I'm just back from a company that sells teaching kit to schools from its catalogue. It wants a small battery-powered humanoid robot with 17 powered axes, for programming lessons. Classes of ten-year-olds and up will make it walk, squat, stand on one leg and gesture. The hands needn't grip. They expect to sell 2,000 a year.

What they asked for:

- Standing with its arms down, it fits a cupboard compartment 400 mm high, 220 mm wide and 140 mm deep. A child carries it, so 2 kg at most.
- It carries 50 g strapped to either hand, with the arm in any position.
- An empty arm swings through half a turn in 0.5 s or less.
- It runs for 1.5 hours on a charge and recharges within 4 hours. The schools have 12 V, 2 A adapters with 5.5 x 2.1 mm plugs.
- Pupils also teach it poses by moving its limbs by hand, and it has to remember them.
- One press stops all motion, whatever the software is doing.
- It looks ahead and to both sides, and it also sees a line on the floor no more than 0.5 m in front of it.
- It takes two of their sensor modules at once. These are up to 20 mm wide and snap on magnetically to a 17 x 8 mm face with three contacts, 5 V supply and signals up to 3.3 V.
- Programs come from a school computer over USB Type-C.
- It will fall over several times a lesson, on tables and hard floors. A fall must not load the battery cells or land on the stop control.
- A school technician can change a failed joint drive with hand tools and no soldering.

It is used indoors, in dry rooms. How it is built, and by whom, is up to us.

**Design reasoning**

**What one leg has to carry**

I start with the legs, because they set the drives. I budget 1.73 kg, which weighs 17 N. On one foot I count all of that on one hip, one knee and one ankle.

The hips are 51 mm apart, so the body hangs 25.5 mm inside the standing hip: 17 N x 25.5 mm = 0.43 N m in roll. In a long step the front shin leans 36°, and at 46 mm long it puts the knee 27 mm ahead of the ankle: 17 x 0.027 = 0.46 N m. The rear shin leans 49°, which asks for up to 17 x 0.035 = 0.6 N m until the weight has moved forward. If the robot rocks back onto the end of its heel pad, 54.9 mm behind the ankle, the ankle sees 17 x 0.0549 = 0.93 N m for a moment.

The arms need less. With the whole 175 g arm and the 50 g load counted at the fingertip, 151 mm out, the shoulder holds 0.225 x 9.81 x 0.151 = 0.33 N m.

So each joint needs about 0.5 N m for long and about 1 N m briefly. Arms and legs are close enough that a second, smaller drive would only add another set of moulds, gears and spares. I use one servo 17 times, 34,000 a year, which justifies moulds for its case and gears.

**One drive that a child can push backward**

A worm gear would hold a pose without power, but nobody could then move the limb by hand. I choose four spur stages: 50/10 x 48/12 x 48/12 x 40/12 = 267 to 1. A 15.4 mm brushed motor at 20,500 rpm gives 77 rpm at the output, or 461° a second. At 2 A it makes 6.8 mN m; times 267, with about 70% left after four meshes, that is 1.27 N m. I estimate a lasting 0.5 N m, held for good or lifted half the time, limited by the motor's heat.

The gears fold back and forth between two pins, so the case is only 40 x 20 mm and 35 mm between its faces. The last mesh carries 1.27 N m / 8 mm = 159 N, so it gets module 0.4 and the others 0.3. The gears are 42CrMo4, metal injection moulded and hardened. The case is PA6-GF30 in three mouldings. A potentiometer on the output shaft reads the angle directly, also while a pupil moves the limb.

The horn has a 25-tooth spline and four screw holes. Choosing among quarter turns as well as teeth brings it within 1.8° of the middle; the controller stores the rest.

**Where the axes go**

One axis goes to the neck, three to each arm and five to each leg. A hip yaw axis would make turning neater, but with 17 in all it would take one from each arm, and gestures need all three. The robot turns by shuffling.

At hip and ankle, roll and pitch could cross in one point. The roll servo would then sit behind the pitch servo, whose tail swings 30 mm; with its own 35 mm case it would end 65 mm behind the hip, outside the torso. Instead I bolt two U-shaped yokes back to back. That separates the axes by 36 mm at the hip and 42.5 mm at the ankle, and the height allows it: 16.4 + 42.5 + 46 + 58 + 36 + 64 + 84.3 = 347 mm from floor to crown.

Each yoke holds the servo on both sides, by the horn and by a free-turning idler on an acetal bush. On the horn alone, the body's weight at the hip's pitch axis would put 17 x 41.9 / 14.15 = 50 N on the small inner bearing. With a loaded arm held out sideways, the shoulder's pitch servo sees about half of that, 2.2 x 177 / 14.15 = 28 N, so it and the neck do without an idler.

Yokes, plates and frames are 1.5 mm aluminium 5052-H32. The yokes and the link plates are stamped, as there are 12,000 pitch yokes and 16,000 link plates a year. The thigh links, frames, and foot and forearm brackets are laser-cut and bent. The yoke's worst place is its flat web beyond the stiffening lips, which the peak torque twists: 1,270 / (20 x 1.5² / 3) = 85 MPa in shear, against about 110 MPa at yield.

**A torso that can fall on its face**

Two frame plates, 35 mm apart, are joined by the hip servos and carry everything. A load-bearing moulded shell would save the plates, but every repair would then take the skeleton apart. The shells are PC-ABS, moulded, 1.3 to 2 mm thick; on the torso none of them carries a limb.

The 7.4 V, 3.5 Ah pack lies in the belly between foam on the frame and two foam blocks under ribs of the chest. The ribs stop 4 mm short of the cells, so most of a blow goes through the shell's screw bosses to the frame. The stop button and the charging jack sit in a recess in the back, 1.5 mm below its surface. The button is in series with the drive of the transistor that feeds the servos, so a press or a broken lead cuts them off without software.

Seventeen stalled servos would draw 34 A and the pack peaks at 20 A, so the controller shares out 9 A, and 18 A for a second. One camera is in the head. The other looks 29° down from 204 mm up and meets the floor 204 / tan 29° = 368 mm ahead. The sensor ports lie under a magnetic hatch.

**Leads and building order**

The servos share a three-wire bus in seven chains of three at most, each with a 3 A fuse. The bus leads plug into the servos' bottom faces. Where they cross joints, a loop hangs free between two grips, a clip in the servo's wall or a cable tie, which keep the bending away from the plugs.

Servos are built, greased and tested first. The frame takes its servos, then the pack. Legs and arms are built link by link and hung on. Head and chest follow, the harness is tied, and the controller goes in from behind. The back shell's leads have slack, so it is plugged in 60 mm off its seat.

To change a servo, the technician takes off covers, screws, plugs and some ties, then stores that joint's zero again.

**Check against the brief**

- 17 axes: met.
- Size: met, 347 of 400 mm high, about 181 of 220 mm wide and 119 of 140 mm deep.
- Mass: 1.73 of 2 kg by estimate, met if the parts weigh in as listed.
- 50 g on a hand: met, 0.33 of 0.5 N m.
- Half a turn in 0.5 s: 180 / 461 = 0.39 s at full speed; starting and stopping to be tested.
- One leg: 8° of roll brings the body over the ankle (25.5 / 182.5 mm), and the hip allows 10° inward. Walking and balance are to be tested.
- Squat: met on two legs, where each knee holds at most 0.34 of 0.5 N m. On one leg with the shin at its full 60°, the knee needs 17 x 0.04 = 0.68 N m, for short spells only.
- Running time: not shown yet. 7.4 x 3.5 / 15 = 1.73 h would do until the pack has lost 13% and needs replacing, but the 15 W are a guess: the computing module's 5 W and the cameras' 2 x 2.5 W leave only 5 W for the drives and all else. A lesson's average has to be worked out and measured before the pack is settled. Cells of 3.2 Ah would give 1.58 h, with almost no reserve for ageing. Whether the 3.5 Ah cells give the 20 A peak has to be checked before packs are ordered.
- Recharge: 3.5 / 1.5 = 2.3 h plus the taper; to be tested.
- Posing by hand: the gears allow it; the force is to be tested. The potentiometers read the poses and the controller has a memory for them; whether they outlast switching off is to be tested too.
- Stop: met for the drives, but not for all motion. There are no brakes, so the limbs give way and the robot may fall. With open motors they would simply drop, so each servo board shorts its motor when the supply is cut, through two transistors that a capacitor keeps on. The stalled motor's 7.5 mN m x 267 make 2.0 N m, so under 0.46 N m a knee then turns at no more than 461 x 0.46 / 2.0 = 106° a second. Whether the robot still topples is to be tested. This need stays open: the arms and legs must get brakes that close without power, unless the buyer takes a slowed sinking for a stop, which I have yet to ask.
- Views: met, as the neck turns 90° to each side and the chest's camera meets the floor at 368 of 500 mm.
- Sensor modules, USB and adapter: met, with two 17 x 8 mm ports 22 mm apart for modules 20 mm wide, a Type-C socket and a 5.5 x 2.1 mm jack for 12 V.
- Falls: missed for the cells, the rest to be tested. The button is shielded on flat ground, but the foam still passes a little load to the cells, and the yokes' margin is small. The pack must be strapped to the front frame instead, so firmly and with so much room that neither the chest, with its ribs and camera, nor the neck servo's screws can reach it in a fall. As drawn, the camera lies 3 mm off it and those screws 2 mm, so how far the chest and the neck servo's shelf give in a fall has to be worked out first. So has the torque that a fall puts on the yokes, which need thicker sheet if it passes 110 x 15 = 1,650 N mm.
- Drive change: met, with spare cable ties, tape and sole pads. The hips' roll drives and the shoulders' pitch drives take longest, as the screws of the first lie under the taped pack and the controller, and those of the second between the frame plates; at the ankles' roll drives the sole pad has to be peeled off first.

Other trade-offs stay. With straight legs the inner screw heads pass only 1.8 mm apart, so the gait rolls each leg out by 3°. Some elbow and hip angles would hit another link, and software must stop them. A child's finger can be caught there, so a blocked servo must back off, at a force still to be worked out. The servos are closed but not sealed, which suits dry rooms only. The computing module's pin places must be checked before boards are ordered.

**Cells, fingers and the stop**

The model that follows doesn't have the strapped pack and the yielding servos yet. Both hold up its release. So does the stop, until the arms and legs have brakes or the buyer accepts a slowed sinking.

design.py (build123d, millimetres) builds the pieces and their assembly, and ends with product, the parts list, where each made piece names the folder of its shop programs. Its other words: bodies: what moves as one, the first standing still; joins: how the copies of a body hold; joints: a tree, each at 0 in the pose drawn; couples: gears, screws, belts and cables; cables: drawn only; order: each copy with the way it comes from, and how far; show: about six seconds of the product at work; yearly: how many are made in a year; spec: the ratings, loads, sizes and flows of such a product; drives: what moves each axis; tools: tool points with their payload; balances: it walks, flies, swims or balances. Part 1 of 3:

FILE: design.py
"""Educational humanoid robot with 17 servo axes, in mid-stride. x points backward, y to its right, z up."""

import math
from collections import defaultdict
from functools import cache

from build123d import *


# ---------------------------------------------------------------- skeleton
SHOULDER_Y = 70.5  # roll axis from the middle; the torso's origin lies on the shoulder pitch axis
LINK = 46  # upper arm and shin, axis to axis
THIGH = 58
HIP = (5, 25.5, -64)  # roll axis: behind, beside and below the torso's origin
PITCH_YOKE, HIP_YOKE, ANKLE_YOKE = 20.5, 15.5, 22  # axis to the back of the web
HIP_SERVO_TILT, KNEE_SERVO_TILT = 20, 45  # both tails lean forward in the thigh
NECK_SERVO_Z = 5.5
FINGERTIP = (0, 11, -105)

# ---------------------------------------------------------------- pose and ranges, from standing straight with the arms down
LEAN = 9
POSE = {
    "left": {"shoulder pitch": 36, "shoulder roll": 24, "elbow": -21, "hip pitch": 53.5, "knee": 80},
    "right": {"shoulder pitch": -74, "shoulder roll": 1, "elbow": 3, "hip pitch": -23.5},
}
RANGES = {
    "neck": (-90, 90), "shoulder pitch": (-130, 50), "shoulder roll": (0, 170), "elbow": (-95, 80), "hip roll": (-10, 60),
    "hip pitch": (-45, 90), "knee": (0, 120), "ankle pitch": (-60, 60), "ankle roll": (-25, 25),
}
# N m at 2 A; N m held for good at 0.55 A, or lifted at 0.8 A for half of the time, as in walking; degrees a second without load
STALL_TORQUE, LASTING_TORQUE, SPEED = 1.27, 0.5, 461
GAIT_SPLAY = 3  # each hip rolls out so far in walking, so that the legs pass each other

# ---------------------------------------------------------------- servo: output axis along z, tail along x
NOSE, TAIL, SERVO_W, FACE, CASE_R = 10, 30, 20, 17.5, 2
CASE_WALL, CASE_FLOOR, CASE_DRAFT = 1.2, 1.5, 0.6
DECK, CASE_SEAM = 3.5, -14.5  # the two seams of the case
POST_IN, POST_D = 2.4, 4  # corner posts for the long screws
CASE_POSTS = [(x, s * (SERVO_W / 2 - POST_IN)) for x in (POST_IN - NOSE, TAIL - POST_IN) for s in (1, -1)]
HEAD_SINK = 1.4
MOUNTS = [(15.5, 0), (23, 6), (23, -6)]  # pilot holes in both faces
MOUNT_DEPTH = 5.2
BUS_SOCKET, SOCKET, PLUG_H = (5.4, 6.4), (10, 3.8, 6), 8.1  # a JST EH socket on each side: its middle, its size, and its height with the plug
PLUG_GRIP = 0.04
TROUGH = (2.6, 10.6)  # across the bottom face from socket to socket, so that both leads can leave on one side
WINDOW = (6.2, -9.6)  # in each side wall, beside the socket: half width and top; a lead clip slides into one of them
CLIP_Z, CLIP_SLOT, CLIP_LANE = (-5, -1), (11.15, 1.1), (0.7, 4.8)  # the clip's two arms: foot and top, inner side and width of the slot under each, and its ends
BOSS_D, BOSS_TOP = 15, 18.7
HORN_D, HORN_T, HORN_FACE, HORN_HUB, HORN_PCD = 19, 2.5, 21.5, 7.6, 14
HORN_HOLES = [(HORN_PCD / 2 * math.cos(math.radians(a)), HORN_PCD / 2 * math.sin(math.radians(a))) for a in (45, 135, 225, 315)]
SPLINE_TEETH, SPLINE_D, SPLINE_ROOT = 25, 5.9, 5.3  # 25-tooth servo spline
IDLER_T, IDLER_HUB, IDLER_BORE, IDLER_FLOAT = 3, 9, 6.2, 0.3  # it floats each way, which takes up a yoke's width
BUSH_D, BUSH_SINK, BUSH_FLANGE = 6, 0.5, (8, 1.2)
# Stages from the motor on: module, pinion teeth, wheel teeth, underside and width of the wheel; 267 to 1
STAGES = [(0.3, 10, 50, 3.9, 1.3), (0.3, 12, 48, 7.0, 1.4), (0.3, 12, 48, 8.7, 2.0), (0.4, 12, 40, 11.2, 3.4)]
PINION_TOPS = (5.3, 8.6, 11.0, 14.7)
SHIFT, BACKLASH, END_PLAY = 0.35, 0.04, 0.1
MIDDLE_X = STAGES[3][0] * (STAGES[3][1] + STAGES[3][2]) / 2
MOTOR_X = MIDDLE_X + STAGES[0][0] * (STAGES[0][1] + STAGES[0][2]) / 2
PINS = {"Middle pin": (MIDDLE_X, 2, 1.3, 15.8), "Bridge pin": (MOTOR_X, 1.5, 5.8, 9.8)}  # place, diameter, foot, length
PIN_GRIP, PIN_LEAD_IN, GEAR_PLAY = 0.015, 0.3, 0.05  # each pin is pressed into the body, and the cover is pushed onto it without play
STOP_ANGLE, STOP_RIB, STOP_H = 98, (7.2, 1.1), 3  # each way from the middle; reach and half width of the output gear's rib
BRIDGE = (5.5, 6.9)  # carries the second pin over the motor's pinion
UPPER_BEARING, LOWER_BEARING = (6, 12, 3), (4, 9, 2.5)  # MR126 and 618/4, both open: bore, outside, width
UPPER_BEARING_Z, BEARING_GRIPS = 14.9, (0.04, 0.04)  # interference in the case
MOTOR_D, MOTOR_L, MOTOR_BOSS, MOTOR_SHAFT = 15.4, 14.5, 6.2, 1
MOTOR_FLAT, PINION_PLAY = 0.35, 0.02  # the flat drives the pinion, and retaining compound fills the play
TANG_D, TANG_FLAT, TANG_GRIP = 3, 1, 0.04  # the output shaft's end, pressed into the potentiometer's rotor
POT = (11, 2.4)
SERVO_BOARD_Z, SERVO_BOARD_T = -2.8, 1  # the face that carries the potentiometer
MOTOR_PAD, PAD_PITCH = (8.4, 2.2), 2.2
BEAD, BEAD_LEGS, LEG_HOLE = (11.5, 3.2, 2.2), [(9.3, 3.7), (10.4, 3.7)], 0.5  # the thermistor on the motor's can: place and diameter; its legs in the board
BOARD_PEGS, BOARD_PEG_HOLE, BOARD_POST_D = [(-7.1, 0), (9.7, 0)], 1, 2.4  # they keep the board, and with it the potentiometer's zero, from turning

# ---------------------------------------------------------------- sheet metal
SHEET, BEND_R = 1.5, 1.5
BEND = BEND_R + SHEET
SPAN = HORN_FACE + SHEET  # half the width over a yoke
LEG_W, PLATE_W, PIVOT_HOLE = 20, 21, 8.4
LIP_H, LIP_L = 4.6, 33  # stiffening lips along a yoke's web
M2_HOLE, M2_PILOT = 2.2, 1.6
HOOK_HOLE, HOOKS, BARB = 3.2, [(10, 6.3), (10, -6.3)], 0.35  # the covers' snap hooks
PEG_HOLE, PEG_D, SPIGOT_D, CLINCH_HOLE = 2, 1.9, 4, 4.2
M2_SINK = [(0, 0), (2.25, 0), (M2_HOLE / 2, 1.15), (M2_HOLE / 2, 2), (0, 2)]  # for ISO 10642
TAPPING_SINK = [(0, 0), (2, 0), (M2_HOLE / 2, 0.9), (M2_HOLE / 2, 2), (0, 2)]  # for a countersunk thread-forming screw 2
WEB_GAP = SERVO_W / 2 + BEND_R + 0.1  # a web beside a servo, from its axis
THIGH_WEB = (-28.5, -25.5, -39.5)  # front, top, bottom
THIGH_PEGS = [(10, -35), (-10, -35)]
FOREARM_SCREWS = [(0, -39), (12, -60), (-12, -60)]
SOLE_BOLTS = [(x, y) for x in (10, -10) for y in (2, -24)]
FRONT_X, REAR_X = HIP[0] - FACE, HIP[0] + FACE  # inner faces of the frame plates
SHOULDER_SERVO_Y = SHOULDER_Y - PITCH_YOKE - HORN_FACE
TAB_Y = SHOULDER_SERVO_Y - FACE
CHEST_SCREWS = [(s * 40.5, z) for s in (1, -1) for z in (16, -36)]
BACK_SCREWS = [(s * 30, z) for s in (1, -1) for z in (13.5, -35)]
KEEL = (13.5, -68, -26.5)  # half width, underside and front end of the switch bracket, which lies ahead of the hips' yokes
DRIVER_HOLE = 4  # the room in the keel under each of the neck servo's screws
LEAD_WINDOW, FRONT_WINDOW, REAR_WINDOW = (14, 10, 3), (0, -57), (1.2, -44.6)  # in both frame plates, for the pack's and the switch's leads
EDGING = (0.6, 1.2)  # lines each window: its wall, and how far it reaches over the sheet
# Cable ties, drawn shut: width and thickness of the strap, depth of the loop, and the head's length, width and height. Each loop is TIE_SPAN across
TIES, TIE_SPAN = {"Cable tie": (2.5, 1, 5.1, (4.7, 4.6, 3.6)), "Small cable tie": (1.8, 0.9, 4.1, (3.5, 3.3, 2.8))}, 4
HARNESS_Y, HARNESS_TIES, HIP_TIE, TIE_TONGUE = 31, (3, -7), (7, -67), -71  # on each side of the rear frame, and on the tongue that reaches down between the hips

# ---------------------------------------------------------------- shells
WALL, LIMB_WALL, DRAFT, GLUE_LINE = 2, 1.6, 1, 0.1
REBATE, INLAY, LEDGE = 1.35, 1.3, 1.5  # depth of an insert's seat, the insert's thickness there, and the width of the visor's seat
SEAT_WALL = 2.6  # the wall is thicker behind a seat
FULL = None  # a corner or blend that takes all the room it has
COVER_W, COVER_H, COVER_WALL, COVER_EDGE = 21.8, 5, 1.3, 1.3
SHIN_COVER_L = 34.4
BRIDGE_RIDGE = [(-10.8, -14), (-16.6, -21.5), (-10.8, -29)]  # outward and down from the shoulder roll axis
TORSO_SEAM = 12
PANEL_TOP, PANEL_TILT = (-38.5, 23), 13.3  # the chest's front panel leans back
BELLY_TOP, BELLY_TILT = -39.3, 29
TORSO_SECTION = (48.5, 23.4)  # half width and top at the seam
COLLAR_TOP, NECK_D, NECK_H = 26.2, 21.4, 4
HIP_WINDOW = [(-30, -80), (-26, -60, 8), (-13, -39, 8), (TORSO_SEAM, -38.4), (25, -38.8, 4), (26.5, -49.5, 2), (31, -52.5), (32, -80)]
HATCH_W, HATCH_H, HATCH_T, HATCH_DOWN, HATCH_GAP = 51, 38.5, 1.6, 40.8, 0.3
PORTS, PORT = (11, -11), (17, 8, 4)  # magnetic sensor ports under the hatch
MAGNET, HATCH_TONGUES, TONGUE_SIZE = (5, 2), (14, -14), (8, 2, 1.1)  # two magnets hold the hatch's top, two tongues its foot: width, reach, thickness
SLOT_W, SLOT_H, SLOT_Z, GUIDE_T = 23, 2.8, -43.8, 3.4
CAMERA_D, BEZEL, CHEST_CAMERA_DOWN = 10, 0.5, 22
CAMERA_BORE, CAMERA_FLATS = 9.1, 8.1  # the bezel seats on the wall, and two flats set the camera upright
CAMERA_L, CAMERA_BOARD = 5, (6, 1.5)  # the barrel, and the square board behind it, which stays 3 off the pack
TIE_POST = (9, 39, 42, 3.1)  # in the jaw, for the camera's lead: its front, the tie's height, its top and its depth
CAMERA_LEAD_R = 14.6  # the head camera's lead turns with the head at this radius, clear of the neck servo's corners
HEAD_SEAM = [(-40, 41.2), (5, 70), (50, 64.8)]  # a parabola that rises from the mouth to the back of the head
HEAD_PLAN = (-32.5, 40, 25.6)  # front, back and half width at the seam
VISOR_W, VISOR_LOW, VISOR_END, LENS_Z, TURRET_X, TURRET_W = 32, 53.5, 6, 68.5, -32, 17
HEAD_SCREWS, CHIN_TOP = [(29, 8), (29, -8)], 39.6
HAND_W, HAND_BACK, HAND_SCREWS, PALM_HOLE = 36, -4.5, [(12, -76), (-12, -76)], (-76.5, 12.4)
PAD_T, SOLE_T = 1, 2
CLINCH_NUT = (6.3, 1.5, 1.4)  # diameter and height of the body, length of the shank
SOLE_TOP = -SERVO_W / 2 - 0.4 - CLINCH_NUT[1] - SHEET
ANKLE_HEIGHT = PAD_T + SOLE_T - SOLE_TOP
FOOT_L, FOOT_IN, FOOT_OUT, FOOT_SEAM, FOOT_TOP = 118, 22.5, -44.5, -5, 14.5
FOOT_SHIFT = 1.5  # the middle of the foot lies behind the ankle
WELL_L, WELL_FLOOR, TOE_TOP, TOE_SEAT = 57, -1, -9.3, 1
WELL_OPENING = [(s * (WELL_L / 2 - 1), y, 1) for s, y in ((-1, -33), (1, -33), (1, 16), (-1, 16))]
FOOT_SCREWS = [(x, y) for x in (38, -38) for y in (9, -25)]
BACK_X, BACK_SEAT, ARM_LEAD_Z = 57, 2.5, -29

# ---------------------------------------------------------------- electrics
BATTERY, BATTERY_R, BATTERY_Z, FOAM, FOAM_SQUEEZE = (70, 38, 20), 9, -36.2, (72, 28, 3), 1  # the pack lies between foam on the frame and foam under the chest's ribs
FOAM_BLOCK, BLOCK_SQUEEZE, CRADLE_Y, CRADLE_PITCH = (12, 20, 6), 2, 26, 4  # a block at each end of the pack, under three ribs
SHIELD = (70, 34, 0.5)  # insulating film between the cells and the frame
BOARD_T, STANDOFF_L, BOARD_SCREWS = 1.6, 6, [(20, 15), (-20, 15), (13, -46.6), (-21.5, -32.8)]
BOARD_FOOT, BOARD_NOTCH = -50.5, (1.2, 8.2, -39.8)  # the pack's and the switch's leads pass the board there: both sides and top
BOARD_SIDE = [(25.5, 19.5, 2), (25.5, 8.5, 3), (43, 8.5, 2), (43, -28.5, 2), (25.5, -28.5, 3), (25.5, BOARD_FOOT, 2)]
BOARD_PLAN = [*BOARD_SIDE, (BOARD_NOTCH[1], BOARD_FOOT, 1), (*BOARD_NOTCH[1:], 2), (*BOARD_NOTCH[::2], 2), (BOARD_NOTCH[0], BOARD_FOOT, 1), *((-y, *rest) for y, *rest in BOARD_SIDE[::-1])]
XT30 = (13.1, 7.9, 5.2)  # Amass XT30PW-M, lying on the board: pins to mouth, mouth to the end of the mated plug's sleeves, and height
MODULE, MODULE_HOLES, MODULE_Z, MODULE_GAP = (55, 40), (48, 33), -9.5, 3
SPEAKER_D, SPEAKER_AT = 28, (0, 2)
BUTTON_AT, JACK_AT, PANEL_THREAD, PANEL_DEPTH = (-14, -33), (14, -33), 8, 13
CONTROLS, CONTROLS_X = (42, 13), BACK_X - 3.5  # button and jack lie sunk in the back, so that a fall doesn't land on them
USB_Z, USB_SHELL, USB_SCREWS, USB_SEAT = -19.5, (9, 3.2), (9.5, -9.5), 6  # USB Type-C socket: its shell, its screws, and its ears behind its mouth
LAMP_BOARD, LAMP_X, LAMP_SCREWS, LAMP_PAD_Y = (40, 8, 1), -43, (16, -16), -2
MODULE_PLUGS = [(-2.5, 17), (-2.5, -17)]
PLUGS = {  # on the controller, across and up
    "battery": (-23, -43.3), "charger": (-39, -7.6), "main switch": (13, -40.4), "thermistor": (-14, -34.4), "stop button": (-12.6, 13.4), "speaker": (-4, 14.4), "lamps": (11.5, 14.4),
    "left arm": (-36.4, 5), "neck": (-36.4, -0.6), "left port": (-32.8, -8), "right port": (-32.8, -13.8), "left hip": (-36.4, -19), "left leg": (-36.4, -24.8),
    "right arm": (36.4, 5), "head camera": (35, -2.2), "chest camera": (35, -8), "computer": (35, -13.8), "right hip": (36.4, -19), "right leg": (36.4, -24.8),
}


# ================================================================ modelling helpers
def front(x):
    """Sketch plane at x with (y, z) on it; its normal points backward."""
    return Plane((x, 0, 0), x_dir=(0, 1, 0), z_dir=(1, 0, 0))


def side(y):
    """Sketch plane at y with (x, z) on it; its normal points to -y."""
    return Plane((0, y, 0), x_dir=(1, 0, 0), z_dir=(0, -1, 0))


def level(z):
    return Plane.XY.offset(z)


def outline(points, plane=Plane.XY):
    """A face through corners (u, v) or (u, v, radius), with the plane's normal."""
    if sum(a[0] * b[1] - a[1] * b[0] for a, b in zip(points, [*points[1:], points[0]])) < 0:
        points = points[::-1]
    spots, corners, edges = [Vector(p[0], p[1]) for p in points], [], []
    for k, (p, v) in enumerate(zip(points, spots)):
        a, b = (spots[k - 1] - v).normalized(), (spots[(k + 1) % len(spots)] - v).normalized()
        r, half = p[2] if len(p) > 2 else 0, math.acos(a.dot(b)) / 2
        corners.append((v + a * (r / math.tan(half)), v + (a + b).normalized() * (r / math.sin(half) - r), v + b * (r / math.tan(half))) if r else (v, None, v))
    for (a, middle, b), after in zip(corners, [*corners[1:], corners[0]]):
        if middle is not None:
            edges.append(Edge.make_three_point_arc(a, middle, b))
        if (after[0] - b).length > 1e-6:
            edges.append(Edge.make_line(b, after[0]))
    return plane.from_local_coords(Face(Wire(edges)))


def oblong(u0, u1, v0, v1, r=0):
    return [(u0, v0, r), (u1, v0, r), (u1, v1, r), (u0, v1, r)]


def centred(u, v, w, h, r=0):
    return oblong(u - w / 2, u + w / 2, v - h / 2, v + h / 2, r)


def both(half, axis=0):
    """Half an outline and its mirror image in that coordinate."""
    return [*half, *(tuple(-c if i == axis else c for i, c in enumerate(p)) for p in half[::-1])]


def inset(points, by):
    """The outline moved inward all round."""
    turn = math.copysign(1, sum(a[0] * b[1] - a[1] * b[0] for a, b in zip(points, [*points[1:], points[0]])))
    spots, moved = [Vector(p[0], p[1]) for p in points], []
    for k, (p, v) in enumerate(zip(points, spots)):
        a, b = (Vector(0, 0, turn).cross(way).normalized() for way in (v - spots[k - 1], spots[(k + 1) % len(spots)] - v))
        at, r = v + (a + b) * (by / (1 + a.dot(b))), p[2] if len(p) > 2 else 0
        moved.append((at.X, at.Y, r and max(r - math.copysign(1, a.cross(b).Z * turn) * by, 0.2)))
    return moved


def prism(points, plane, depth, draft=0):
    """The outline extruded from the plane; with draft it narrows on its way."""
    if not draft:
        return Solid.extrude(outline(points, plane), plane.z_dir * depth)
    far = outline(inset(points, abs(depth) * math.tan(math.radians(draft))), plane.offset(depth))
    return Solid.make_loft([outline(points, plane).outer_wire(), far.outer_wire()], ruled=True)


def posts(spots, plane, d, depth, draft=0):
    """Round bosses or holes that start on the plane with diameter d; with draft they narrow on their way."""
    far = d - 2 * abs(depth) * math.tan(math.radians(draft))
    seats = [Plane(plane.from_local_coords(p[:2]), x_dir=plane.x_dir, z_dir=plane.z_dir * math.copysign(1, depth)) for p in spots]
    return [Solid.make_cone(d / 2, far / 2, abs(depth), seat) if draft else Solid.make_cylinder(d / 2, abs(depth), seat) for seat in seats]


def turned(profile):
    """A solid of revolution about z through (radius, z)."""
    return Solid.revolve(outline(profile, side(0)), 360, Axis.Z)


def hull(rings, blends, wall=0.0):
    """A loft through sections of corners (x, y, z, rounding), from a flat crown to a flat base, blended at each section but the last.
    With wall: the room inside it, which runs past the base."""
    cage, n = [[Vector(*p[:3]) for p in ring] for ring in rings], len(rings[0])
    centre = sum((v for ring in cage for v in ring), Vector()) / (n * len(cage))

    def normal(loop):
        area = sum((a.cross(b) for a, b in zip(loop, [*loop[1:], loop[0]])), Vector()).normalized()
        return area * math.copysign(1, area.dot(sum(loop, Vector()) / len(loop) - centre))

    def sunk(i, j):
        walls = [normal([cage[a][b % n], cage[a][(b + 1) % n], cage[a + 1][(b + 1) % n], cage[a + 1][b % n]]) for a in (i - 1, i) if 0 <= a < len(cage) - 1 for b in (j - 1, j)]
        end, move = [(normal(cage[i]), wall if i else -wall)] if i in (0, len(cage) - 1) else [], Vector()
        for _ in range(12):
            move += sum((w * (-wall - move.dot(w)) for w in walls), Vector()) / len(walls)
            move += sum((w * (by - move.dot(w)) for w, by in end), Vector())
        return cage[i][j] + move

    def toward(a, b, size):
        return 0.5 if size is FULL else min(max(size - 0.7 * wall, min(size, 0.4)) / (b - a).length, 0.46)

    if wall:
        cage = [[sunk(i, j) for j in range(n)] for i in range(len(cage))]
    nets = [[q for j, v in enumerate(ring) for o in (ring[j - 1], None, ring[(j + 1) % n]) for q in [v if o is None else v + (o - v) * toward(v, o, sizes[j][3])]] for ring, sizes in zip(cage, rings)]
    nets.insert(0, [sum(cage[0], Vector()) / n] * (3 * n))
    bands, last, leaders = [], None, [k if rings[0][0][3] is FULL else k // 3 * 3 + 1 for k in range(3 * n)]
    for before, net, after, size in zip(nets, nets[1:], nets[2:], blends):
        start, end = ([p + (q - p) * toward(net[k], other[k], size) for p, q, k in zip(net, other, leaders)] for other in (before, after))
        if last and (last[1] - start[1]).length > 1e-6:
            bands.append([last, start])
        bands.append([start, net, end])
        last = end
    bands.append([last, nets[-1]])
    spans = [span for j in range(n) for span in ([3 * j, 3 * j + 1, 3 * j + 2], [3 * j + 2, (3 * j + 3) % (3 * n)]) if (last[span[0]] - last[span[-1]]).length > 1e-6]
    faces = [Face.make_bezier_surface([[row[k] for k in span] for row in band]) for band in bands for span in spans]
    ends = [Face(Wire([Edge.make_bezier(*(row[k] for k in span)) for span in spans])) for row in (bands[0][0], nets[-1])]
    return Solid(Shell(faces + ends))


def bend(axis, length, first, second):
    """A right-angle bend in sheet about an axis (point, direction), between two directions that point away from it."""
    at, along, first, second = Vector(axis[0]), Vector(axis[1]), Vector(first), Vector(second)
    arcs = [Edge.make_three_point_arc(at + first * r, at + (first + second).normalized() * r, at + second * r) for r in (BEND_R, BEND)]
    ends = [Edge.make_line(at + way * BEND_R, at + way * BEND) for way in (first, second)]
    return Solid.extrude(Face(Wire([arcs[0], ends[1], arcs[1], ends[0]])), along * length)


def teeth(module, count, shift, z0, z1):
    """A spur gear with 20 degree involute teeth; the first stands on +x."""
    pressure, pitch = math.radians(20), module * count / 2
    base, root, tip = pitch * math.cos(pressure), pitch + module * (shift - 1.25), pitch + module * (shift + 1)
    low = max(base, root)

    def flank(k, way, r):
        roll = math.acos(min(base / r, 1))
        half = (math.pi / 2 + 2 * shift * math.tan(pressure) - BACKLASH / module / 2) / count + math.tan(pressure) - pressure - math.tan(roll) + roll
        angle = 2 * math.pi * k / count + way * half
        return Vector(r * math.cos(angle), r * math.sin(angle), z0)

    edges = []
    for k in range(count):
        edges.append(Edge.make_three_point_arc(*(flank(k, -1, r) for r in (low, (low + tip) / 2, tip))))
        edges.append(Edge.make_line(flank(k, -1, tip), flank(k, 1, tip)))
        edges.append(Edge.make_three_point_arc(*(flank(k, 1, r) for r in (tip, (low + tip) / 2, low))))
        gap = [flank(k, 1, low), *([flank(k, 1, root), flank(k + 1, -1, root)] if root < low else []), flank(k + 1, -1, low)]
        edges += [Edge.make_line(a, b) for a, b in zip(gap, gap[1:])]
    return Solid.extrude(Face(Wire(edges)), (0, 0, z1 - z0))


def spline_points(play=0.0):
    """The serration of the output shaft; with play, that of the horn."""
    turns = [2 * math.pi * (k + part) / SPLINE_TEETH for k in range(SPLINE_TEETH) for part in (-0.14, 0.14, 0.38, 0.62)]
    return [((d + play) / 2 * math.cos(a), (d + play) / 2 * math.sin(a)) for a, d in zip(turns, (SPLINE_D, SPLINE_D, SPLINE_ROOT, SPLINE_ROOT) * SPLINE_TEETH)]


CUT, COMMON, ORIGIN = Mode.SUBTRACT, Mode.INTERSECT, [(0, 0)]


# ================================================================ servo
CASE_PLAN = oblong(-NOSE, TAIL, -SERVO_W / 2, SERVO_W / 2, CASE_R)
CASE_CORNERS = [centred(x + math.copysign(1.5, x), y + math.copysign(1.5, y), POST_D + 3, POST_D + 3, POST_D / 2) for x, y in CASE_POSTS]


def case_room(z, depth):
    """The room inside a case part, from its open end; the corner posts stay."""
    return prism(inset(CASE_PLAN, CASE_WALL), level(z), depth, CASE_DRAFT).cut(*(prism(corner, level(z), depth, -DRAFT) for corner in CASE_CORNERS))


def case_lips(z):
    """They fit between the corner posts of the next case part and against its end walls."""
    return [prism(centred(x, 0, 1, SERVO_W - 2 * POST_IN - POST_D - 0.06), level(z), 1, 3) for x in (CASE_WALL + 0.53 - NOSE, TAIL - CASE_WALL - 0.53)]


def pin_seat(pin, mouth):
    """In the gear cover, with a lead-in; its end keeps the pin from walking out."""
    x, d, foot, length = PINS[pin]
    end = foot + length + END_PLAY / 2
    return Pos(x, 0) * turned([(0, mouth), (d / 2 + PIN_LEAD_IN, mouth), (d / 2, mouth + PIN_LEAD_IN), (d / 2, end), (0, end)])


def make_servo_gear_cover():
    seat, width = UPPER_BEARING[1] - BEARING_GRIPS[0], UPPER_BEARING[2]
    ceiling, lip = FACE - CASE_FLOOR, seat / 2 - 0.8
    middle, bridge = PINION_TOPS[3] + END_PLAY, PINION_TOPS[2] + 2 * END_PLAY
    with BuildPart() as part:
        add(prism(CASE_PLAN, level(DECK), FACE - DECK, CASE_DRAFT))
        chamfer(part.edges().group_by(Axis.Z)[-1], 0.4)
        add(case_room(DECK, ceiling - DECK), mode=CUT)
        add(posts(ORIGIN, level(UPPER_BEARING_Z), BOSS_D, BOSS_TOP - UPPER_BEARING_Z))
        add(posts(MOUNTS, level(ceiling), 4, CASE_FLOOR - MOUNT_DEPTH - 0.9, DRAFT))
        add(posts([(MIDDLE_X, 0)], level(ceiling), 6.5, middle - ceiling))
        add(posts([(MOTOR_X, 0)], level(ceiling), 3.8, bridge - ceiling, DRAFT))
        add(prism(oblong(MOUNTS[0][0], MOTOR_X, -1.4, 1.4), level(ceiling), CASE_FLOOR - MOUNT_DEPTH - 0.9, DRAFT))  # web between the two bosses
        add(turned([(0, UPPER_BEARING_Z), (seat / 2 + 0.3, UPPER_BEARING_Z), (seat / 2, UPPER_BEARING_Z + 0.3), (seat / 2, UPPER_BEARING_Z + width), (lip, UPPER_BEARING_Z + width), (lip, BOSS_TOP), (0, BOSS_TOP)]), mode=CUT)
        add(posts([(MIDDLE_X, 0)], level(middle), 6.6, -5, -DRAFT), mode=CUT)  # room for the last pinion
        add([pin_seat("Middle pin", middle), pin_seat("Bridge pin", bridge), *posts([(MIDDLE_X, 0)], level(FACE), 1.4, -1)], mode=CUT)
        add(posts(MOUNTS, level(FACE), M2_PILOT, -MOUNT_DEPTH), mode=CUT)
        add(posts(CASE_POSTS, level(DECK), 1.28, 6.5), mode=CUT)
    return part.part


def make_servo_body():
    seat, width = LOWER_BEARING[1] - BEARING_GRIPS[1], LOWER_BEARING[2]
    under, lip, (module, _, count, *_) = DECK - CASE_FLOOR, seat / 2 - 0.8, STAGES[0]
    first_wheel = posts([(MIDDLE_X, 0)], level(DECK), module * (count + 2 - 2 * SHIFT) + 0.15, FACE)[0]
    with BuildPart() as part:
        add(prism(CASE_PLAN, level(CASE_SEAM), DECK - CASE_SEAM, CASE_DRAFT))
        add(case_room(CASE_SEAM, under - CASE_SEAM), mode=CUT)
        add(posts(ORIGIN, level(under), LOWER_BEARING[1] + 2.6, DECK - width - 0.9 - under))  # bearing boss
        add(posts([(MOTOR_X, 0)], level(under), MOTOR_D + 2.4, -3) + posts([(MIDDLE_X, 0)], level(under), 4.4, -1.7))  # the motor's collar, and a floor for the middle pin
        add(Pos(MOTOR_X, 0) * turned([(0, under - 3), (MOTOR_D / 2 + 0.05, under - 3), (MOTOR_D / 2 + 0.05, under, 0.6), (0, under)]), mode=CUT)
        add(end_stops())
        add([prism(centred(10.2, s * 7.4, 2, 3.6, 0.4), level(under), SERVO_BOARD_Z - under, DRAFT) for s in (1, -1)])  # they back the board behind the sockets
        add(posts(BOARD_PEGS, level(under), BOARD_POST_D + 0.2, SERVO_BOARD_Z - under, DRAFT) + posts(BOARD_PEGS, level(SERVO_BOARD_Z), BOARD_PEG_HOLE - 0.04, END_PLAY - SERVO_BOARD_T))
        add(prism(oblong(CASE_WALL / 2 - NOSE, BOARD_PEGS[0][0], -0.9, 0.9), level(under), SERVO_BOARD_Z - under, DRAFT))  # webs the first post to the wall
        add(posts([(MIDDLE_X, 0)], level(DECK), 4, STAGES[0][3] - END_PLAY - DECK))
        add(prism(centred(MOTOR_X + 0.3, 0, 3.8, 10.4, 0.6), level(DECK), BRIDGE[1] - DECK, DRAFT) - first_wheel)  # the first gear drops past it
        add(case_lips(DECK))
        add(posts([(MOTOR_X, 0)], level(under), MOTOR_BOSS + 0.2, BRIDGE[0] - under, 0.6), mode=CUT)
        add(turned([(0, DECK), (seat / 2 + 0.3, DECK), (seat / 2, DECK - 0.3), (seat / 2, DECK - width), (lip, DECK - width), (lip, 0), (0, 0)]), mode=CUT)
        add([posts([(x, 0)], level(foot), d - PIN_GRIP, 3)[0] for x, d, foot, _ in PINS.values()] + posts([(MOTOR_X, 0)], level(BRIDGE[0]), 1.1, 1), mode=CUT)
        add(posts(CASE_POSTS, level(DECK), 1.75, CASE_SEAM - DECK, -DRAFT), mode=CUT)
        add(socket_windows(), mode=CUT)
    return part.part


def end_stops():
    """Two blocks on the deck end the turn of the output gear's rib, within the potentiometer's track"""
    lean, half = math.radians(STOP_ANGLE - 90), STOP_RIB[1]
    face = [(r * math.sin(lean) + half * math.cos(lean), r * math.cos(lean) - half * math.sin(lean)) for r in (LOWER_BEARING[1] / 2 + 0.4, 8.7)]
    plan, wheel = [*face, (6.5, face[1][1]), (6.5, face[0][1])], posts([(MIDDLE_X, 0)], level(DECK), 16.6, STOP_H)[0]
    return [prism([(x, s * y) for x, y in plan], level(DECK), STOP_H) - wheel for s in (1, -1)]


SOCKET_FOOT = SERVO_BOARD_Z - SERVO_BOARD_T
POCKET = (BUS_SOCKET[0] - SOCKET[0] / 2 - 0.2, BUS_SOCKET[1] - SOCKET[1] / 2 - 0.2)  # where the opening round each socket begins, along and across


def socket_windows():
    """In both side walls, and wider than the trough, so that the bottom cover shuts a lead clip in."""
    window = oblong(BUS_SOCKET[0] - WINDOW[0], BUS_SOCKET[0] + WINDOW[0], CASE_SEAM - 2, WINDOW[1], 0.4)
    return [prism(window, side(s * (SERVO_W / 2 + 2)), s * 5) for s in (1, -1)]


def lead_trough():
    return prism(both([(TROUGH[1], SERVO_W), (POCKET[0], SERVO_W), POCKET, (TROUGH[0], POCKET[1])], 1), level(CASE_SEAM), -FACE - CASE_SEAM)


def make_servo_bottom_cover():
    floor = CASE_FLOOR - FACE
    with BuildPart() as part:
        add(prism(CASE_PLAN, level(CASE_SEAM), -FACE - CASE_SEAM, CASE_DRAFT))
        chamfer(part.edges().group_by(Axis.Z)[0], 0.4)
        add(case_room(CASE_SEAM, floor - CASE_SEAM), mode=CUT)
        add(posts(MOUNTS, level(floor), 4, DECK - CASE_FLOOR - MOTOR_L - END_PLAY - floor, DRAFT))  # they also back the motor
        add(posts(ORIGIN, level(floor), 5, 4.5, DRAFT))
        add(prism(oblong(TROUGH[0] - CASE_WALL, TROUGH[1] + CASE_WALL, 0.1 - POCKET[1], POCKET[1] - 0.1), level(floor), CASE_SEAM + CASE_WALL - floor))  # bridges the trough
        add(posts(BOARD_PEGS, level(floor), BOARD_POST_D, SOCKET_FOOT - floor, 0.6))  # they hold the board on its pegs
        add([prism(centred(x, 0, 1.4, SERVO_W - 2 * POST_IN - POST_D + 0.4), level(floor), CASE_SEAM - floor) for x in (CASE_WALL + 0.5 - NOSE, TAIL - CASE_WALL - 0.5)] + case_lips(CASE_SEAM))
        add(lead_trough(), mode=CUT)
        add([prism(inset(corner, 0.3), level(-FACE), HEAD_SINK) for corner in CASE_CORNERS], mode=CUT)
        add(posts(CASE_POSTS, level(-FACE), 1.9, 4), mode=CUT)
        add(posts(MOUNTS, level(-FACE), M2_PILOT, 6), mode=CUT)
        add(posts(ORIGIN, level(-FACE), BUSH_D + 0.1, BUSH_SINK), mode=CUT)
        add(posts(ORIGIN, level(-FACE), M2_PILOT, 7), mode=CUT)
    return part.part


CLIP_FOOT, CLIP_FACE = CASE_SEAM + 0.05, SERVO_W / 2 + 0.05


def under_clip_arms():
    return prism(both([(CLIP_LANE[1] + 0.7, CLIP_SLOT[0]), (CLIP_LANE[1] + 0.7, 16)]), level(CLIP_Z[0]), CLIP_FOOT - CLIP_Z[0], -CASE_DRAFT)


def make_lead_clip():
    """Two feet straddle the wall in a servo's window. Each arm squeezes a lead from 1.3 to 1.1, so that no pull or flexing reaches its plug"""
    (root, tip), (face, slot), foot, wall = CLIP_LANE, CLIP_SLOT, WINDOW[0] - 0.1, CLIP_FACE - CASE_WALL - 0.2
    hook = [(foot - 0.9, face - 0.5), (foot - 0.9, wall - 0.9), (foot + 1.2, wall - 0.9), (foot + 1.2, wall), (foot, wall), (foot, face - 0.5)]
    arms = both([(root, face - 0.5), (root, face + slot), (tip, face + slot), (tip + 0.1, face + slot - 0.2), (tip + 0.6, face + slot + 0.2), (tip + 0.6, face + slot + 1, 0.4)])
    with BuildPart() as part:
        add(prism(both([(foot + 1.2, CLIP_FACE), (foot + 1.2, CLIP_FACE + CASE_WALL)]), level(CLIP_FOOT), CLIP_Z[1] - CLIP_FOOT, CASE_DRAFT))
        add(under_clip_arms(), mode=CUT)
        add([prism([(s * x, y) for x, y in hook], level(CLIP_FOOT), WINDOW[1] - 0.3 - CLIP_FOOT, CASE_DRAFT) for s in (1, -1)])
        add(prism(arms, level(CLIP_Z[0]), CLIP_Z[1] - CLIP_Z[0], CASE_DRAFT))
    return part.part


def d_shaft(d, flat, z0, z1):
    """A round with a flat on +x."""
    return posts(ORIGIN, level(z0), d, z1 - z0)[0] - prism(oblong(flat, d, -d, d), level(z0), z1 - z0)


def make_motor_pinion():
    module, count = STAGES[0][:2]
    with BuildPart() as part:
        add(teeth(module, count, SHIFT, DECK + END_PLAY, PINION_TOPS[0]))
        add(d_shaft(MOTOR_SHAFT + PINION_PLAY, MOTOR_FLAT + PINION_PLAY / 2, 0, FACE), mode=CUT)
    return part.part


def cluster(stage, pin, stock=0.0):
    """The wheel of one stage with the pinion of the next, with stock for reaming its bore."""
    (module, _, count, z, width), (next_module, next_count) = STAGES[stage], STAGES[stage + 1][:2]
    with BuildPart() as part:
        add(teeth(module, count, -SHIFT, z, z + width))
        add(teeth(next_module, next_count, SHIFT, z + width, PINION_TOPS[stage + 1]))
        add(posts(ORIGIN, level(0), PINS[pin][1] + GEAR_PLAY - 2 * stock, FACE), mode=CUT)
    return part.part


CLUSTERS = {"First gear": (0, "Middle pin"), "Second gear": (1, "Bridge pin"), "Third gear": (2, "Middle pin")}


def make_first_gear():
    return cluster(*CLUSTERS["First gear"])


def make_second_gear():
    return cluster(*CLUSTERS["Second gear"])


def make_third_gear():
    return cluster(*CLUSTERS["Third gear"])


OUTPUT_TOP, OUTPUT_TAP, OUTPUT_DRILL = HORN_FACE - 0.4, 7, 8.5  # the shaft ends inside the horn, so that the centre screw clamps the horn on the bearing
OUTPUT_JOURNALS = [(LOWER_BEARING[0], DECK - LOWER_BEARING[2] - 0.1, DECK + END_PLAY), (UPPER_BEARING[0], UPPER_BEARING_Z, UPPER_BEARING_Z + UPPER_BEARING[2])]  # ground to k5, drawn at the bores' size


def output_blank(stock=0.0):
    """The output gear before its hole is tapped, with grinding stock on both journals."""
    module, _, count, z, width = STAGES[3]
    (low_d, low_0, low_1), (high_d, high_0, high_1) = OUTPUT_JOURNALS
    end = SERVO_BOARD_Z + 0.3
    with BuildPart() as part:
        add(teeth(module, count, -SHIFT, z, z + width))
        add(turned([(0, end), (TANG_D / 2 - 0.3, end), (TANG_D / 2 - 0.04, end + 0.3), (TANG_D / 2, low_0 - 0.3), (low_d / 2 - 0.3, low_0 - 0.3), (low_d / 2 + stock, low_0), (low_d / 2 + stock, low_1), (2.35, low_1), (2.45, z), (3.5, z), (3.5, high_0),
                    (high_d / 2 + stock, high_0), (high_d / 2 + stock, high_1), (0, high_1)]))
        add(prism(oblong(-STOP_RIB[0], -1, -STOP_RIB[1], STOP_RIB[1]), level(z), DECK + 0.4 - z, CASE_DRAFT))  # runs against the end stops
        add(prism(spline_points(), level(high_1), OUTPUT_TOP - high_1) & turned([(0, high_1), (high_d / 2, high_1), (high_d / 2, OUTPUT_TOP - 0.4), (high_d / 2 - 0.4, OUTPUT_TOP), (0, OUTPUT_TOP)]))
        add(prism(oblong(TANG_FLAT, TANG_D, -TANG_D, TANG_D), level(end), 2.8), mode=CUT)
    return part.part


def make_output_gear():
    with BuildPart() as part:
        add(output_blank())
        add(turned([(0, OUTPUT_TOP), (1.5, OUTPUT_TOP), (1.5, OUTPUT_TOP - OUTPUT_TAP), (1.25, OUTPUT_TOP - OUTPUT_TAP), (1.25, OUTPUT_TOP - OUTPUT_DRILL), (0, OUTPUT_TOP - OUTPUT_DRILL - 0.75)]), mode=CUT)  # M3
    return part.part


HORN_FOOT, HORN_EDGE, SPLINE_PLAY = UPPER_BEARING_Z + UPPER_BEARING[2], 0.3, -0.02  # a push fit on the spline


def make_horn():
    r, under = HORN_D / 2, HORN_FACE - HORN_T
    with BuildPart() as part:
        add(turned([(0, HORN_FOOT), (HORN_HUB / 2, HORN_FOOT), (HORN_HUB / 2, under), (r - HORN_EDGE, under), (r, under + HORN_EDGE), (r, HORN_FACE), (0, HORN_FACE)]))
        add(prism(spline_points(SPLINE_PLAY), level(HORN_FOOT), HORN_FACE - HORN_FOOT), mode=CUT)
        add(posts(HORN_HOLES, level(HORN_FACE), 2, -HORN_T), mode=CUT)  # M2
    return part.part


def make_idler():
    r, inner, end = HORN_D / 2, IDLER_T - HORN_FACE, -FACE - IDLER_FLOAT
    with BuildPart() as part:
        add(turned([(IDLER_BORE / 2, -HORN_FACE), (r, -HORN_FACE), (r, inner - HORN_EDGE), (r - HORN_EDGE, inner), (IDLER_HUB / 2, inner), (IDLER_HUB / 2, end), (IDLER_BORE / 2, end)]))
        add(posts(HORN_HOLES, level(-HORN_FACE), 2, IDLER_T), mode=CUT)  # M2
    return part.part


BUSH_SEAT = -HORN_FACE - IDLER_FLOAT
BUSH_END = BUSH_SEAT - BUSH_FLANGE[1]


def make_idler_bush():
    foot = BUSH_SINK - FACE
    with BuildPart() as part:
        add(turned([(M2_HOLE / 2, foot), (BUSH_D / 2 - 0.3, foot), (BUSH_D / 2 - 0.04, foot - 0.3), (BUSH_D / 2, BUSH_SEAT), (BUSH_FLANGE[0] / 2, BUSH_SEAT), (BUSH_FLANGE[0] / 2, BUSH_END, 0.4), (M2_HOLE / 2, BUSH_END)]))
    return part.part


SPACER_PLAN = both([(12, 2.6, 1), (18, SERVO_W / 2, 1), (TAIL, SERVO_W / 2, CASE_R)], 1)


def make_servo_spacer():
    """Fills the room between a servo's face and a link plate."""
    height = HORN_FACE - FACE
    with BuildPart() as part:
        add(prism(SPACER_PLAN, level(0), height, CASE_DRAFT))
        add(prism(inset(SPACER_PLAN, CASE_WALL), level(0), height - CASE_WALL), mode=CUT)
        add(posts(MOUNTS, level(0), 5.8, height - CASE_WALL))
        add(posts(MOUNTS, level(0), M2_HOLE, height), mode=CUT)
    return part.part


SERVO_BOARD_PLAN = both([(-8.5, 5.2, 0.5), (-5.2, 5.2, 1), (-5.2, 8.45, 0.5), (11.2, 8.45, 0.5)], 1)


def make_servo_board():
    with BuildPart() as part:
        extrude(outline(SERVO_BOARD_PLAN), SERVO_BOARD_T)
        add(posts(BOARD_PEGS, level(0), BOARD_PEG_HOLE, SERVO_BOARD_T) + posts([(x, -y) for x, y in BEAD_LEGS], level(0), LEG_HOLE, SERVO_BOARD_T), mode=CUT)
    return part.part


def plug_nose(grip=0.0):
    """What goes into the socket, with the rib that keys it."""
    length, width, height = SOCKET
    plan = both([(length / 2 - 0.6, 0.5 - width / 2), (length / 2 - 0.6, width / 2 - 0.7), (1.5, width / 2 - 0.7), (1.5, width / 2)])
    return prism(inset(plan, -grip / 2), level(height), -4.4)


def make_bus_socket():
    """JST B3B-EH-A; it stands on z = 0, and its pins are left off"""
    with BuildPart() as part:
        add(prism(centred(0, 0, *SOCKET[:2]), level(0), SOCKET[2]))
        add(plug_nose(), mode=CUT)
    return part.part


def make_bus_plug():
    """JST EHR-3, as it sits in its socket."""
    with BuildPart() as part:
        add(prism(centred(0, 0, SOCKET[0] - 0.5, SOCKET[1]), level(SOCKET[2]), PLUG_H - SOCKET[2]))
        add(plug_nose(PLUG_GRIP))
    return part.part


def make_motor_can():
    face = DECK - CASE_FLOOR
    back = face - MOTOR_L
    with BuildPart() as part:
        add(turned([(0, back), (MOTOR_D / 2, back, 0.4), (MOTOR_D / 2, face, 0.6), (MOTOR_BOSS / 2, face), (MOTOR_BOSS / 2, face + 1.2, 0.3), (0, face + 1.2)]))
        add(posts(ORIGIN, level(DECK), MOTOR_SHAFT + 0.06, 2 - MOTOR_L), mode=CUT)
        add([prism(centred(-3, s * 5, 1.4, 0.3), level(back), -1.6) for s in (1, -1)])  # solder tags
    return part.part


def make_motor_thermistor():
    """In the servo's frame; the bead is drawn with the epoxy that beds it on the can"""
    wire, top = LEG_HOLE - 0.1, SOCKET_FOOT - 0.8
    with BuildPart() as part:
        add(posts([BEAD], level(top), BEAD[2], -BEAD[2]))
        for (x, y), z in zip(BEAD_LEGS, (top - 1.6, top - 0.8)):
            add(posts([(x, y)], level(z), wire, SERVO_BOARD_Z + 0.3 - z))
            add(prism(oblong(x, BEAD[0], y - 0.15, y + 0.15), level(z), 0.3))
        add(posts([(MOTOR_X, 0)], level(0), MOTOR_D + 0.06, -MOTOR_L), mode=CUT)
    return part.part


def make_motor_shaft():
    with BuildPart() as part:
        add(posts(ORIGIN, level(DECK + 2.05 - MOTOR_L), MOTOR_SHAFT, MOTOR_L + END_PLAY - 2.05))
        add(d_shaft(MOTOR_SHAFT, MOTOR_FLAT, DECK + END_PLAY, PINION_TOPS[0]))
    return part.part


POT_TABS = [(6.3, -2.5), (6.3, 0), (6.3, 2.5)]


def make_potentiometer():
    size, height = POT
    with BuildPart() as part:
        add(prism([(-size / 2, -size / 2, size / 2), (size / 2, -size / 2, 1), (size / 2, size / 2, 1), (-size / 2, size / 2, size / 2)], level(SERVO_BOARD_Z), height))
        add([prism(centred(x, y, 2, 1), level(SERVO_BOARD_Z), 0.3) for x, y in POT_TABS])
        add(posts(ORIGIN, level(SERVO_BOARD_Z + 0.2), 6.1, height), mode=CUT)
    return part.part


def make_potentiometer_rotor():
    with BuildPart() as part:
        add(posts(ORIGIN, level(SERVO_BOARD_Z + 0.25), 6, POT[1] - 0.25))
        add(d_shaft(TANG_D - TANG_GRIP, TANG_FLAT - TANG_GRIP, SERVO_BOARD_Z, SERVO_BOARD_Z + POT[1]), mode=CUT)
    return part.part


def bearing_ring(bearing, outer):
    """The balls and the cage are drawn as part of the rings"""
    bore, d, width = bearing
    split = (bore + d) / 4 - 0.15
    r0, r1 = (split + 0.05, d / 2) if outer else (bore / 2, split)
    with BuildPart() as part:
        add(turned(oblong(r0, r1, 0, width)))
    return part.part


def make_upper_bearing_outer():
    return bearing_ring(UPPER_BEARING, True)


def make_upper_bearing_inner():
    return bearing_ring(UPPER_BEARING, False)


def make_lower_bearing_outer():
    return bearing_ring(LOWER_BEARING, True)


def make_lower_bearing_inner():
    return bearing_ring(LOWER_BEARING, False)


def dowel(pin):
    _, d, _, length = PINS[pin]
    with BuildPart() as part:
        add(posts(ORIGIN, level(0), d, length))
        chamfer(part.edges().filter_by(GeomType.CIRCLE), 0.15)
    return part.part


def make_middle_pin():
    return dowel("Middle pin")


def make_bridge_pin():
    return dowel("Bridge pin")

# Pan-head screws with a cross recess: standard, diameter, length, head diameter, head height. Those with a metric thread have a nylon locking patch
SCREWS = {
    "Case screw": ("TAPPING", 1.6, 25, 3.0, 1.3),
    "Thigh screw": ("TAPPING", 1.6, 6, 3.0, 1.3),
    "Horn screw": ("ISO7045", 2, 4, 4.0, 1.6),
    "Neck screw": ("ISO7045", 2, 8, 4.0, 1.6),
    "Tapping screw": ("TAPPING", 2, 6, 3.8, 1.6),
    "Long tapping screw": ("TAPPING", 2, 10, 3.8, 1.6),
    "Module screw": ("ISO7045", 2.5, 10, 5.0, 2.1),
    "Frame screw": ("ISO7045", 2.5, 6, 5.0, 2.1),
}


def recess(z, size):
    return [prism(centred(0, 0, *arms), level(z), -size * 0.3) for arms in ((size * 0.5, size * 0.13), (size * 0.13, size * 0.5))]


@cache
def screw(name):
    standard, d, length, head, height = SCREWS[name]
    tip, point = (0.1 * d, 0.8 * d) if standard == "TAPPING" else (0.38 * d, 0.12 * d)
    with BuildPart() as part:
        add(turned([(0, -length), (tip, -length), (d / 2, point - length), (d / 2, 0), (head / 2, 0), (head / 2, height / 2), (head * 0.32, height), (0, height)]))
        add(recess(height, head), mode=CUT)
    return part.part


def make_centre_screw():
    """ISO 7380-2 M3 x 6, with its flange."""
    with BuildPart() as part:
        add(turned([(0, -6), (1.15, -6), (1.5, -5.65), (1.5, 0), (3.45, 0), (3.45, 0.7), (2.6, 0.7), (1.4, 1.65), (0, 1.65)]))
        with BuildSketch(level(1.65)):
            RegularPolygon(1, 6, major_radius=False)
        extrude(amount=-1.1, mode=CUT)
    return part.part


def make_countersunk_screw():
    """ISO 10642 M2 x 5."""
    with BuildPart() as part:
        add(turned([(0, -5), (0.8, -5), (1, -4.8), (1, -1.24), (2.24, 0), (0, 0)]))
        with BuildSketch():
            RegularPolygon(0.65, 6, major_radius=False)
        extrude(amount=-0.9, mode=CUT)
    return part.part


def make_sunk_tapping_screw():
    """Thread-forming 2 x 6 with a 90 degree head, which lies just under the sheet's face."""
    with BuildPart() as part:
        add(turned([(0, -6.1), (0.2, -6.1), (1, -4.5), (1, -1), (1.9, -0.1), (0, -0.1)]))
        add(recess(-0.1, 3), mode=CUT)
    return part.part


def cable_tie(name):
    """Its loop stands on y = 0, round a sheet and the leads on it; the tail is cut off."""
    width, strap, depth, (length, breadth, height) = TIES[name]
    loop = oblong(-TIE_SPAN / 2, TIE_SPAN / 2, 0, depth)
    with BuildPart() as part:
        add(prism(oblong(-TIE_SPAN / 2 - strap, TIE_SPAN / 2 + strap, -strap, depth + strap, strap), level(-width / 2), width))
        add(prism(loop, level(-width / 2), width), mode=CUT)
        add(prism(oblong(-length / 2, length / 2, depth, depth + height, 0.5), level(-breadth / 2), breadth))
    return part.part


def make_cable_tie():
    return cable_tie("Cable tie")


def make_small_cable_tie():
    return cable_tie("Small cable tie")


def make_grommet_edging():
    """A channel strip, wound round the edge of a window in a sheet that lies on z = 0; its slits and its butt joint are left off"""
    (wall, reach), window = EDGING, centred(0, 0, *LEAD_WINDOW)
    with BuildPart() as part:
        extrude(outline(window), SHEET)
        add([prism(inset(window, -reach), level(z), wall) for z in (-wall, SHEET)])
        add(prism(inset(window, wall), level(-wall), SHEET + 2 * wall), mode=CUT)
    return part.part


def hexagon_nut(d, flats, height):
    with BuildPart() as part:
        with BuildSketch():
            RegularPolygon(flats / 2, 6, major_radius=False)
            Circle(d / 2, mode=CUT)
        extrude(amount=height)
    return part.part


def make_nut():
    """ISO 4032 M2."""
    return hexagon_nut(2, 4, 1.6)


def make_clinch_nut():
    """The body stands on z = 0, and the shank is pressed into a drilled hole below; the knurl that bites into the sheet is left off"""
    d, height, shank = CLINCH_NUT
    with BuildPart() as part:
        add(turned([(1, -shank), (CLINCH_HOLE / 2, -shank), (CLINCH_HOLE / 2, 0), (d / 2, 0), (d / 2, height), (1, height)]))
    return part.part


# ================================================================ brackets
def on_servo(spots, at, tail):
    """Where a servo's holes fall on a plate, for its axis at that point and its tail toward that angle."""
    c, s = math.cos(math.radians(tail)), math.sin(math.radians(tail))
    return [(at[0] + x * c - y * s, at[1] + x * s + y * c) for x, y in spots]


def round_ended(width, length):
    """A strip along +u whose round end is centred on the origin."""
    return both([(-width / 2, width / 2, width / 2), (length, width / 2)], 1)


def yoke(reach, hooks=(), sunk=()):
    """A U that straddles a servo along z; its web lies at x = reach and has a lip along each edge."""
    web, root = front(reach), reach - BEND
    with BuildPart() as part:
        extrude(outline(round_ended(LEG_W, root), level(HORN_FACE)), SHEET)
        add(bend(((root, -LEG_W / 2, SPAN - BEND), (0, 1, 0)), LEG_W, (0, 0, 1), (1, 0, 0)))
        add(posts(ORIGIN, level(SPAN), PIVOT_HOLE, -SHEET) + posts(HORN_HOLES, level(SPAN), M2_HOLE, -SHEET) + posts(hooks, level(SPAN), HOOK_HOLE, -SHEET), mode=CUT)
        mirror(about=Plane.XY)
        extrude(outline(centred(0, 0, LEG_W, 2 * (SPAN - BEND)), web), -SHEET)
        for s in (1, -1):
            add(bend(((root, s * LEG_W / 2, -LIP_L / 2), (0, 0, 1)), LIP_L, (0, s, 0), (1, 0, 0)))
            extrude(outline(both([(root, LIP_L / 2), (reach - LIP_H, LIP_L / 2, 1)], 1), side(s * (LEG_W / 2 + BEND))), s * SHEET)
        add(posts(ORIGIN, web, PIVOT_HOLE, -SHEET) + posts(HORN_HOLES, web, M2_HOLE, -SHEET) + [Location(web) * Pos(y, z, -SHEET) * turned(M2_SINK) for y, z in sunk], mode=CUT)
    return part.part


def make_pitch_yoke():
    """Shoulder, hip and ankle."""
    return yoke(PITCH_YOKE, hooks=HOOKS)


def make_hip_roll_yoke():
    return yoke(HIP_YOKE, sunk=HORN_HOLES)


def make_ankle_roll_yoke():
    return yoke(ANKLE_YOKE, sunk=HORN_HOLES)


def make_link_plate():
    """Upper arm and shin: from one servo's horn to the next one's tail."""
    with BuildPart() as part:
        extrude(outline(both([(-PLATE_W / 2, PLATE_W / 2, PLATE_W / 2), (LINK - 18, PLATE_W / 2, 2), (LINK - 11.6, 2.5, 2)], 1)), SHEET)
        add(posts(ORIGIN, level(0), PIVOT_HOLE, SHEET) + posts(HOOKS, level(0), HOOK_HOLE, SHEET), mode=CUT)
        add(posts(HORN_HOLES + on_servo(MOUNTS, (LINK, 0), 180), level(0), M2_HOLE, SHEET), mode=CUT)
    return part.part


def make_thigh_link():
    """Joins the hip pitch servo and the knee servo; in the thigh's frame."""
    web, top, bottom = THIGH_WEB
    root, half = web + BEND, FACE + SHEET
    holes = on_servo(MOUNTS, (0, 0), -90 - HIP_SERVO_TILT) + on_servo(MOUNTS, (0, -THIGH), 90 + KNEE_SERVO_TILT)
    cheek = [(root, top), (-19.5, top, 1.5), (-17, -17, 2), (-7.5, -10.5, 2), (-1.8, -11.6, 2), (1.8, -25, 2), (-7.4, -47.5, 2), (-11, -51.5, 2), (-23.6, -48.2, 2), (-23.8, bottom, 0.8), (root, bottom)]
    with BuildPart() as part:
        extrude(outline(cheek, side(half)), SHEET)
        add(posts(holes, side(half), M2_HOLE, SHEET), mode=CUT)
        add(bend(((root, half - BEND, top), (0, 0, -1)), top - bottom, (0, 1, 0), (-1, 0, 0)))
        mirror(about=Plane.XZ)
        extrude(outline(oblong(BEND - half, half - BEND, bottom, top), front(web)), SHEET)
        add(posts(THIGH_PEGS, front(web), PEG_HOLE, SHEET), mode=CUT)
    return part.part


def make_forearm_bracket():
    """Holds the elbow servo and runs on to the wrist; in the left forearm's frame."""
    half, root, top, bottom = FACE + SHEET, BEND_R - WEB_GAP, -19, -30
    cheek = [(root, top), (-8, top, 1), (-2.5, -11.8, 2), (2.5, -11.8, 2), (9.6, -20, 2), (9.6, bottom, 2), (root, bottom)]
    with BuildPart() as part:
        extrude(outline(cheek, front(FACE)), SHEET)
        add(posts(on_servo(MOUNTS, (0, 0), -90), front(FACE), M2_HOLE, SHEET), mode=CUT)
        add(bend(((half - BEND, root, top), (0, 0, -1)), top - bottom, (1, 0, 0), (0, -1, 0)))
        mirror(about=Plane.YZ)
        extrude(outline(both([(half - BEND, top), (half - BEND, FOREARM_SCREWS[-1][1] - 4, 3)]), side(-WEB_GAP)), SHEET)
        add(posts(FOREARM_SCREWS, side(-WEB_GAP), SPIGOT_D + 0.2, SHEET), mode=CUT)
    return part.part


def make_foot_bracket():
    """Holds the ankle roll servo on the sole; in the left foot's frame."""
    half, root, near, far = FACE + SHEET, SOLE_TOP + BEND, -11.5, -TAIL
    with BuildPart() as part:
        extrude(outline([(near, root), (near, 2.5, 2), (-19.5, 9.6, 2), (far, 9.6, 2), (far, root)], front(FACE)), SHEET)
        add(posts(on_servo(MOUNTS, (0, 0), 180), front(FACE), M2_HOLE, SHEET), mode=CUT)
        add(bend(((half - BEND, far, root), (0, 1, 0)), near - far, (1, 0, 0), (0, 0, -1)))
        mirror(about=Plane.YZ)
        extrude(outline(both([(half - BEND, far), (half - BEND, SOLE_BOLTS[0][1] + 5, 3)]), level(SOLE_TOP)), SHEET)
        add(posts(SOLE_BOLTS, level(SOLE_TOP), CLINCH_HOLE, SHEET), mode=CUT)
    return part.part


HIP_MOUNTS = [p for s in (1, -1) for p in on_servo(MOUNTS, (s * HIP[1], HIP[2]), 90)]
FRAME_FOOT, TAB_ROOT = HIP[2] + 10.5, TAB_Y - BEND
SHELF = NECK_SERVO_Z - FACE
TABS = {-1: (-35, -17.5), 1: (-28, SHELF - 0.3)}  # bottom and top of the left and the right shoulder tab at its root
TAB_TONGUE = (-27, -20)  # the right tab is the longer, so its end lies in a slot of the front frame
SWITCH = (9, 5, 6)  # slide switch in the keel
SWITCH_X = KEEL[2] + 5
SWITCH_SCREWS = [(SWITCH_X, 10.5), (SWITCH_X, -10.5)]
NECK_MOUNTS = on_servo(MOUNTS[1:], (0, 0), 180)
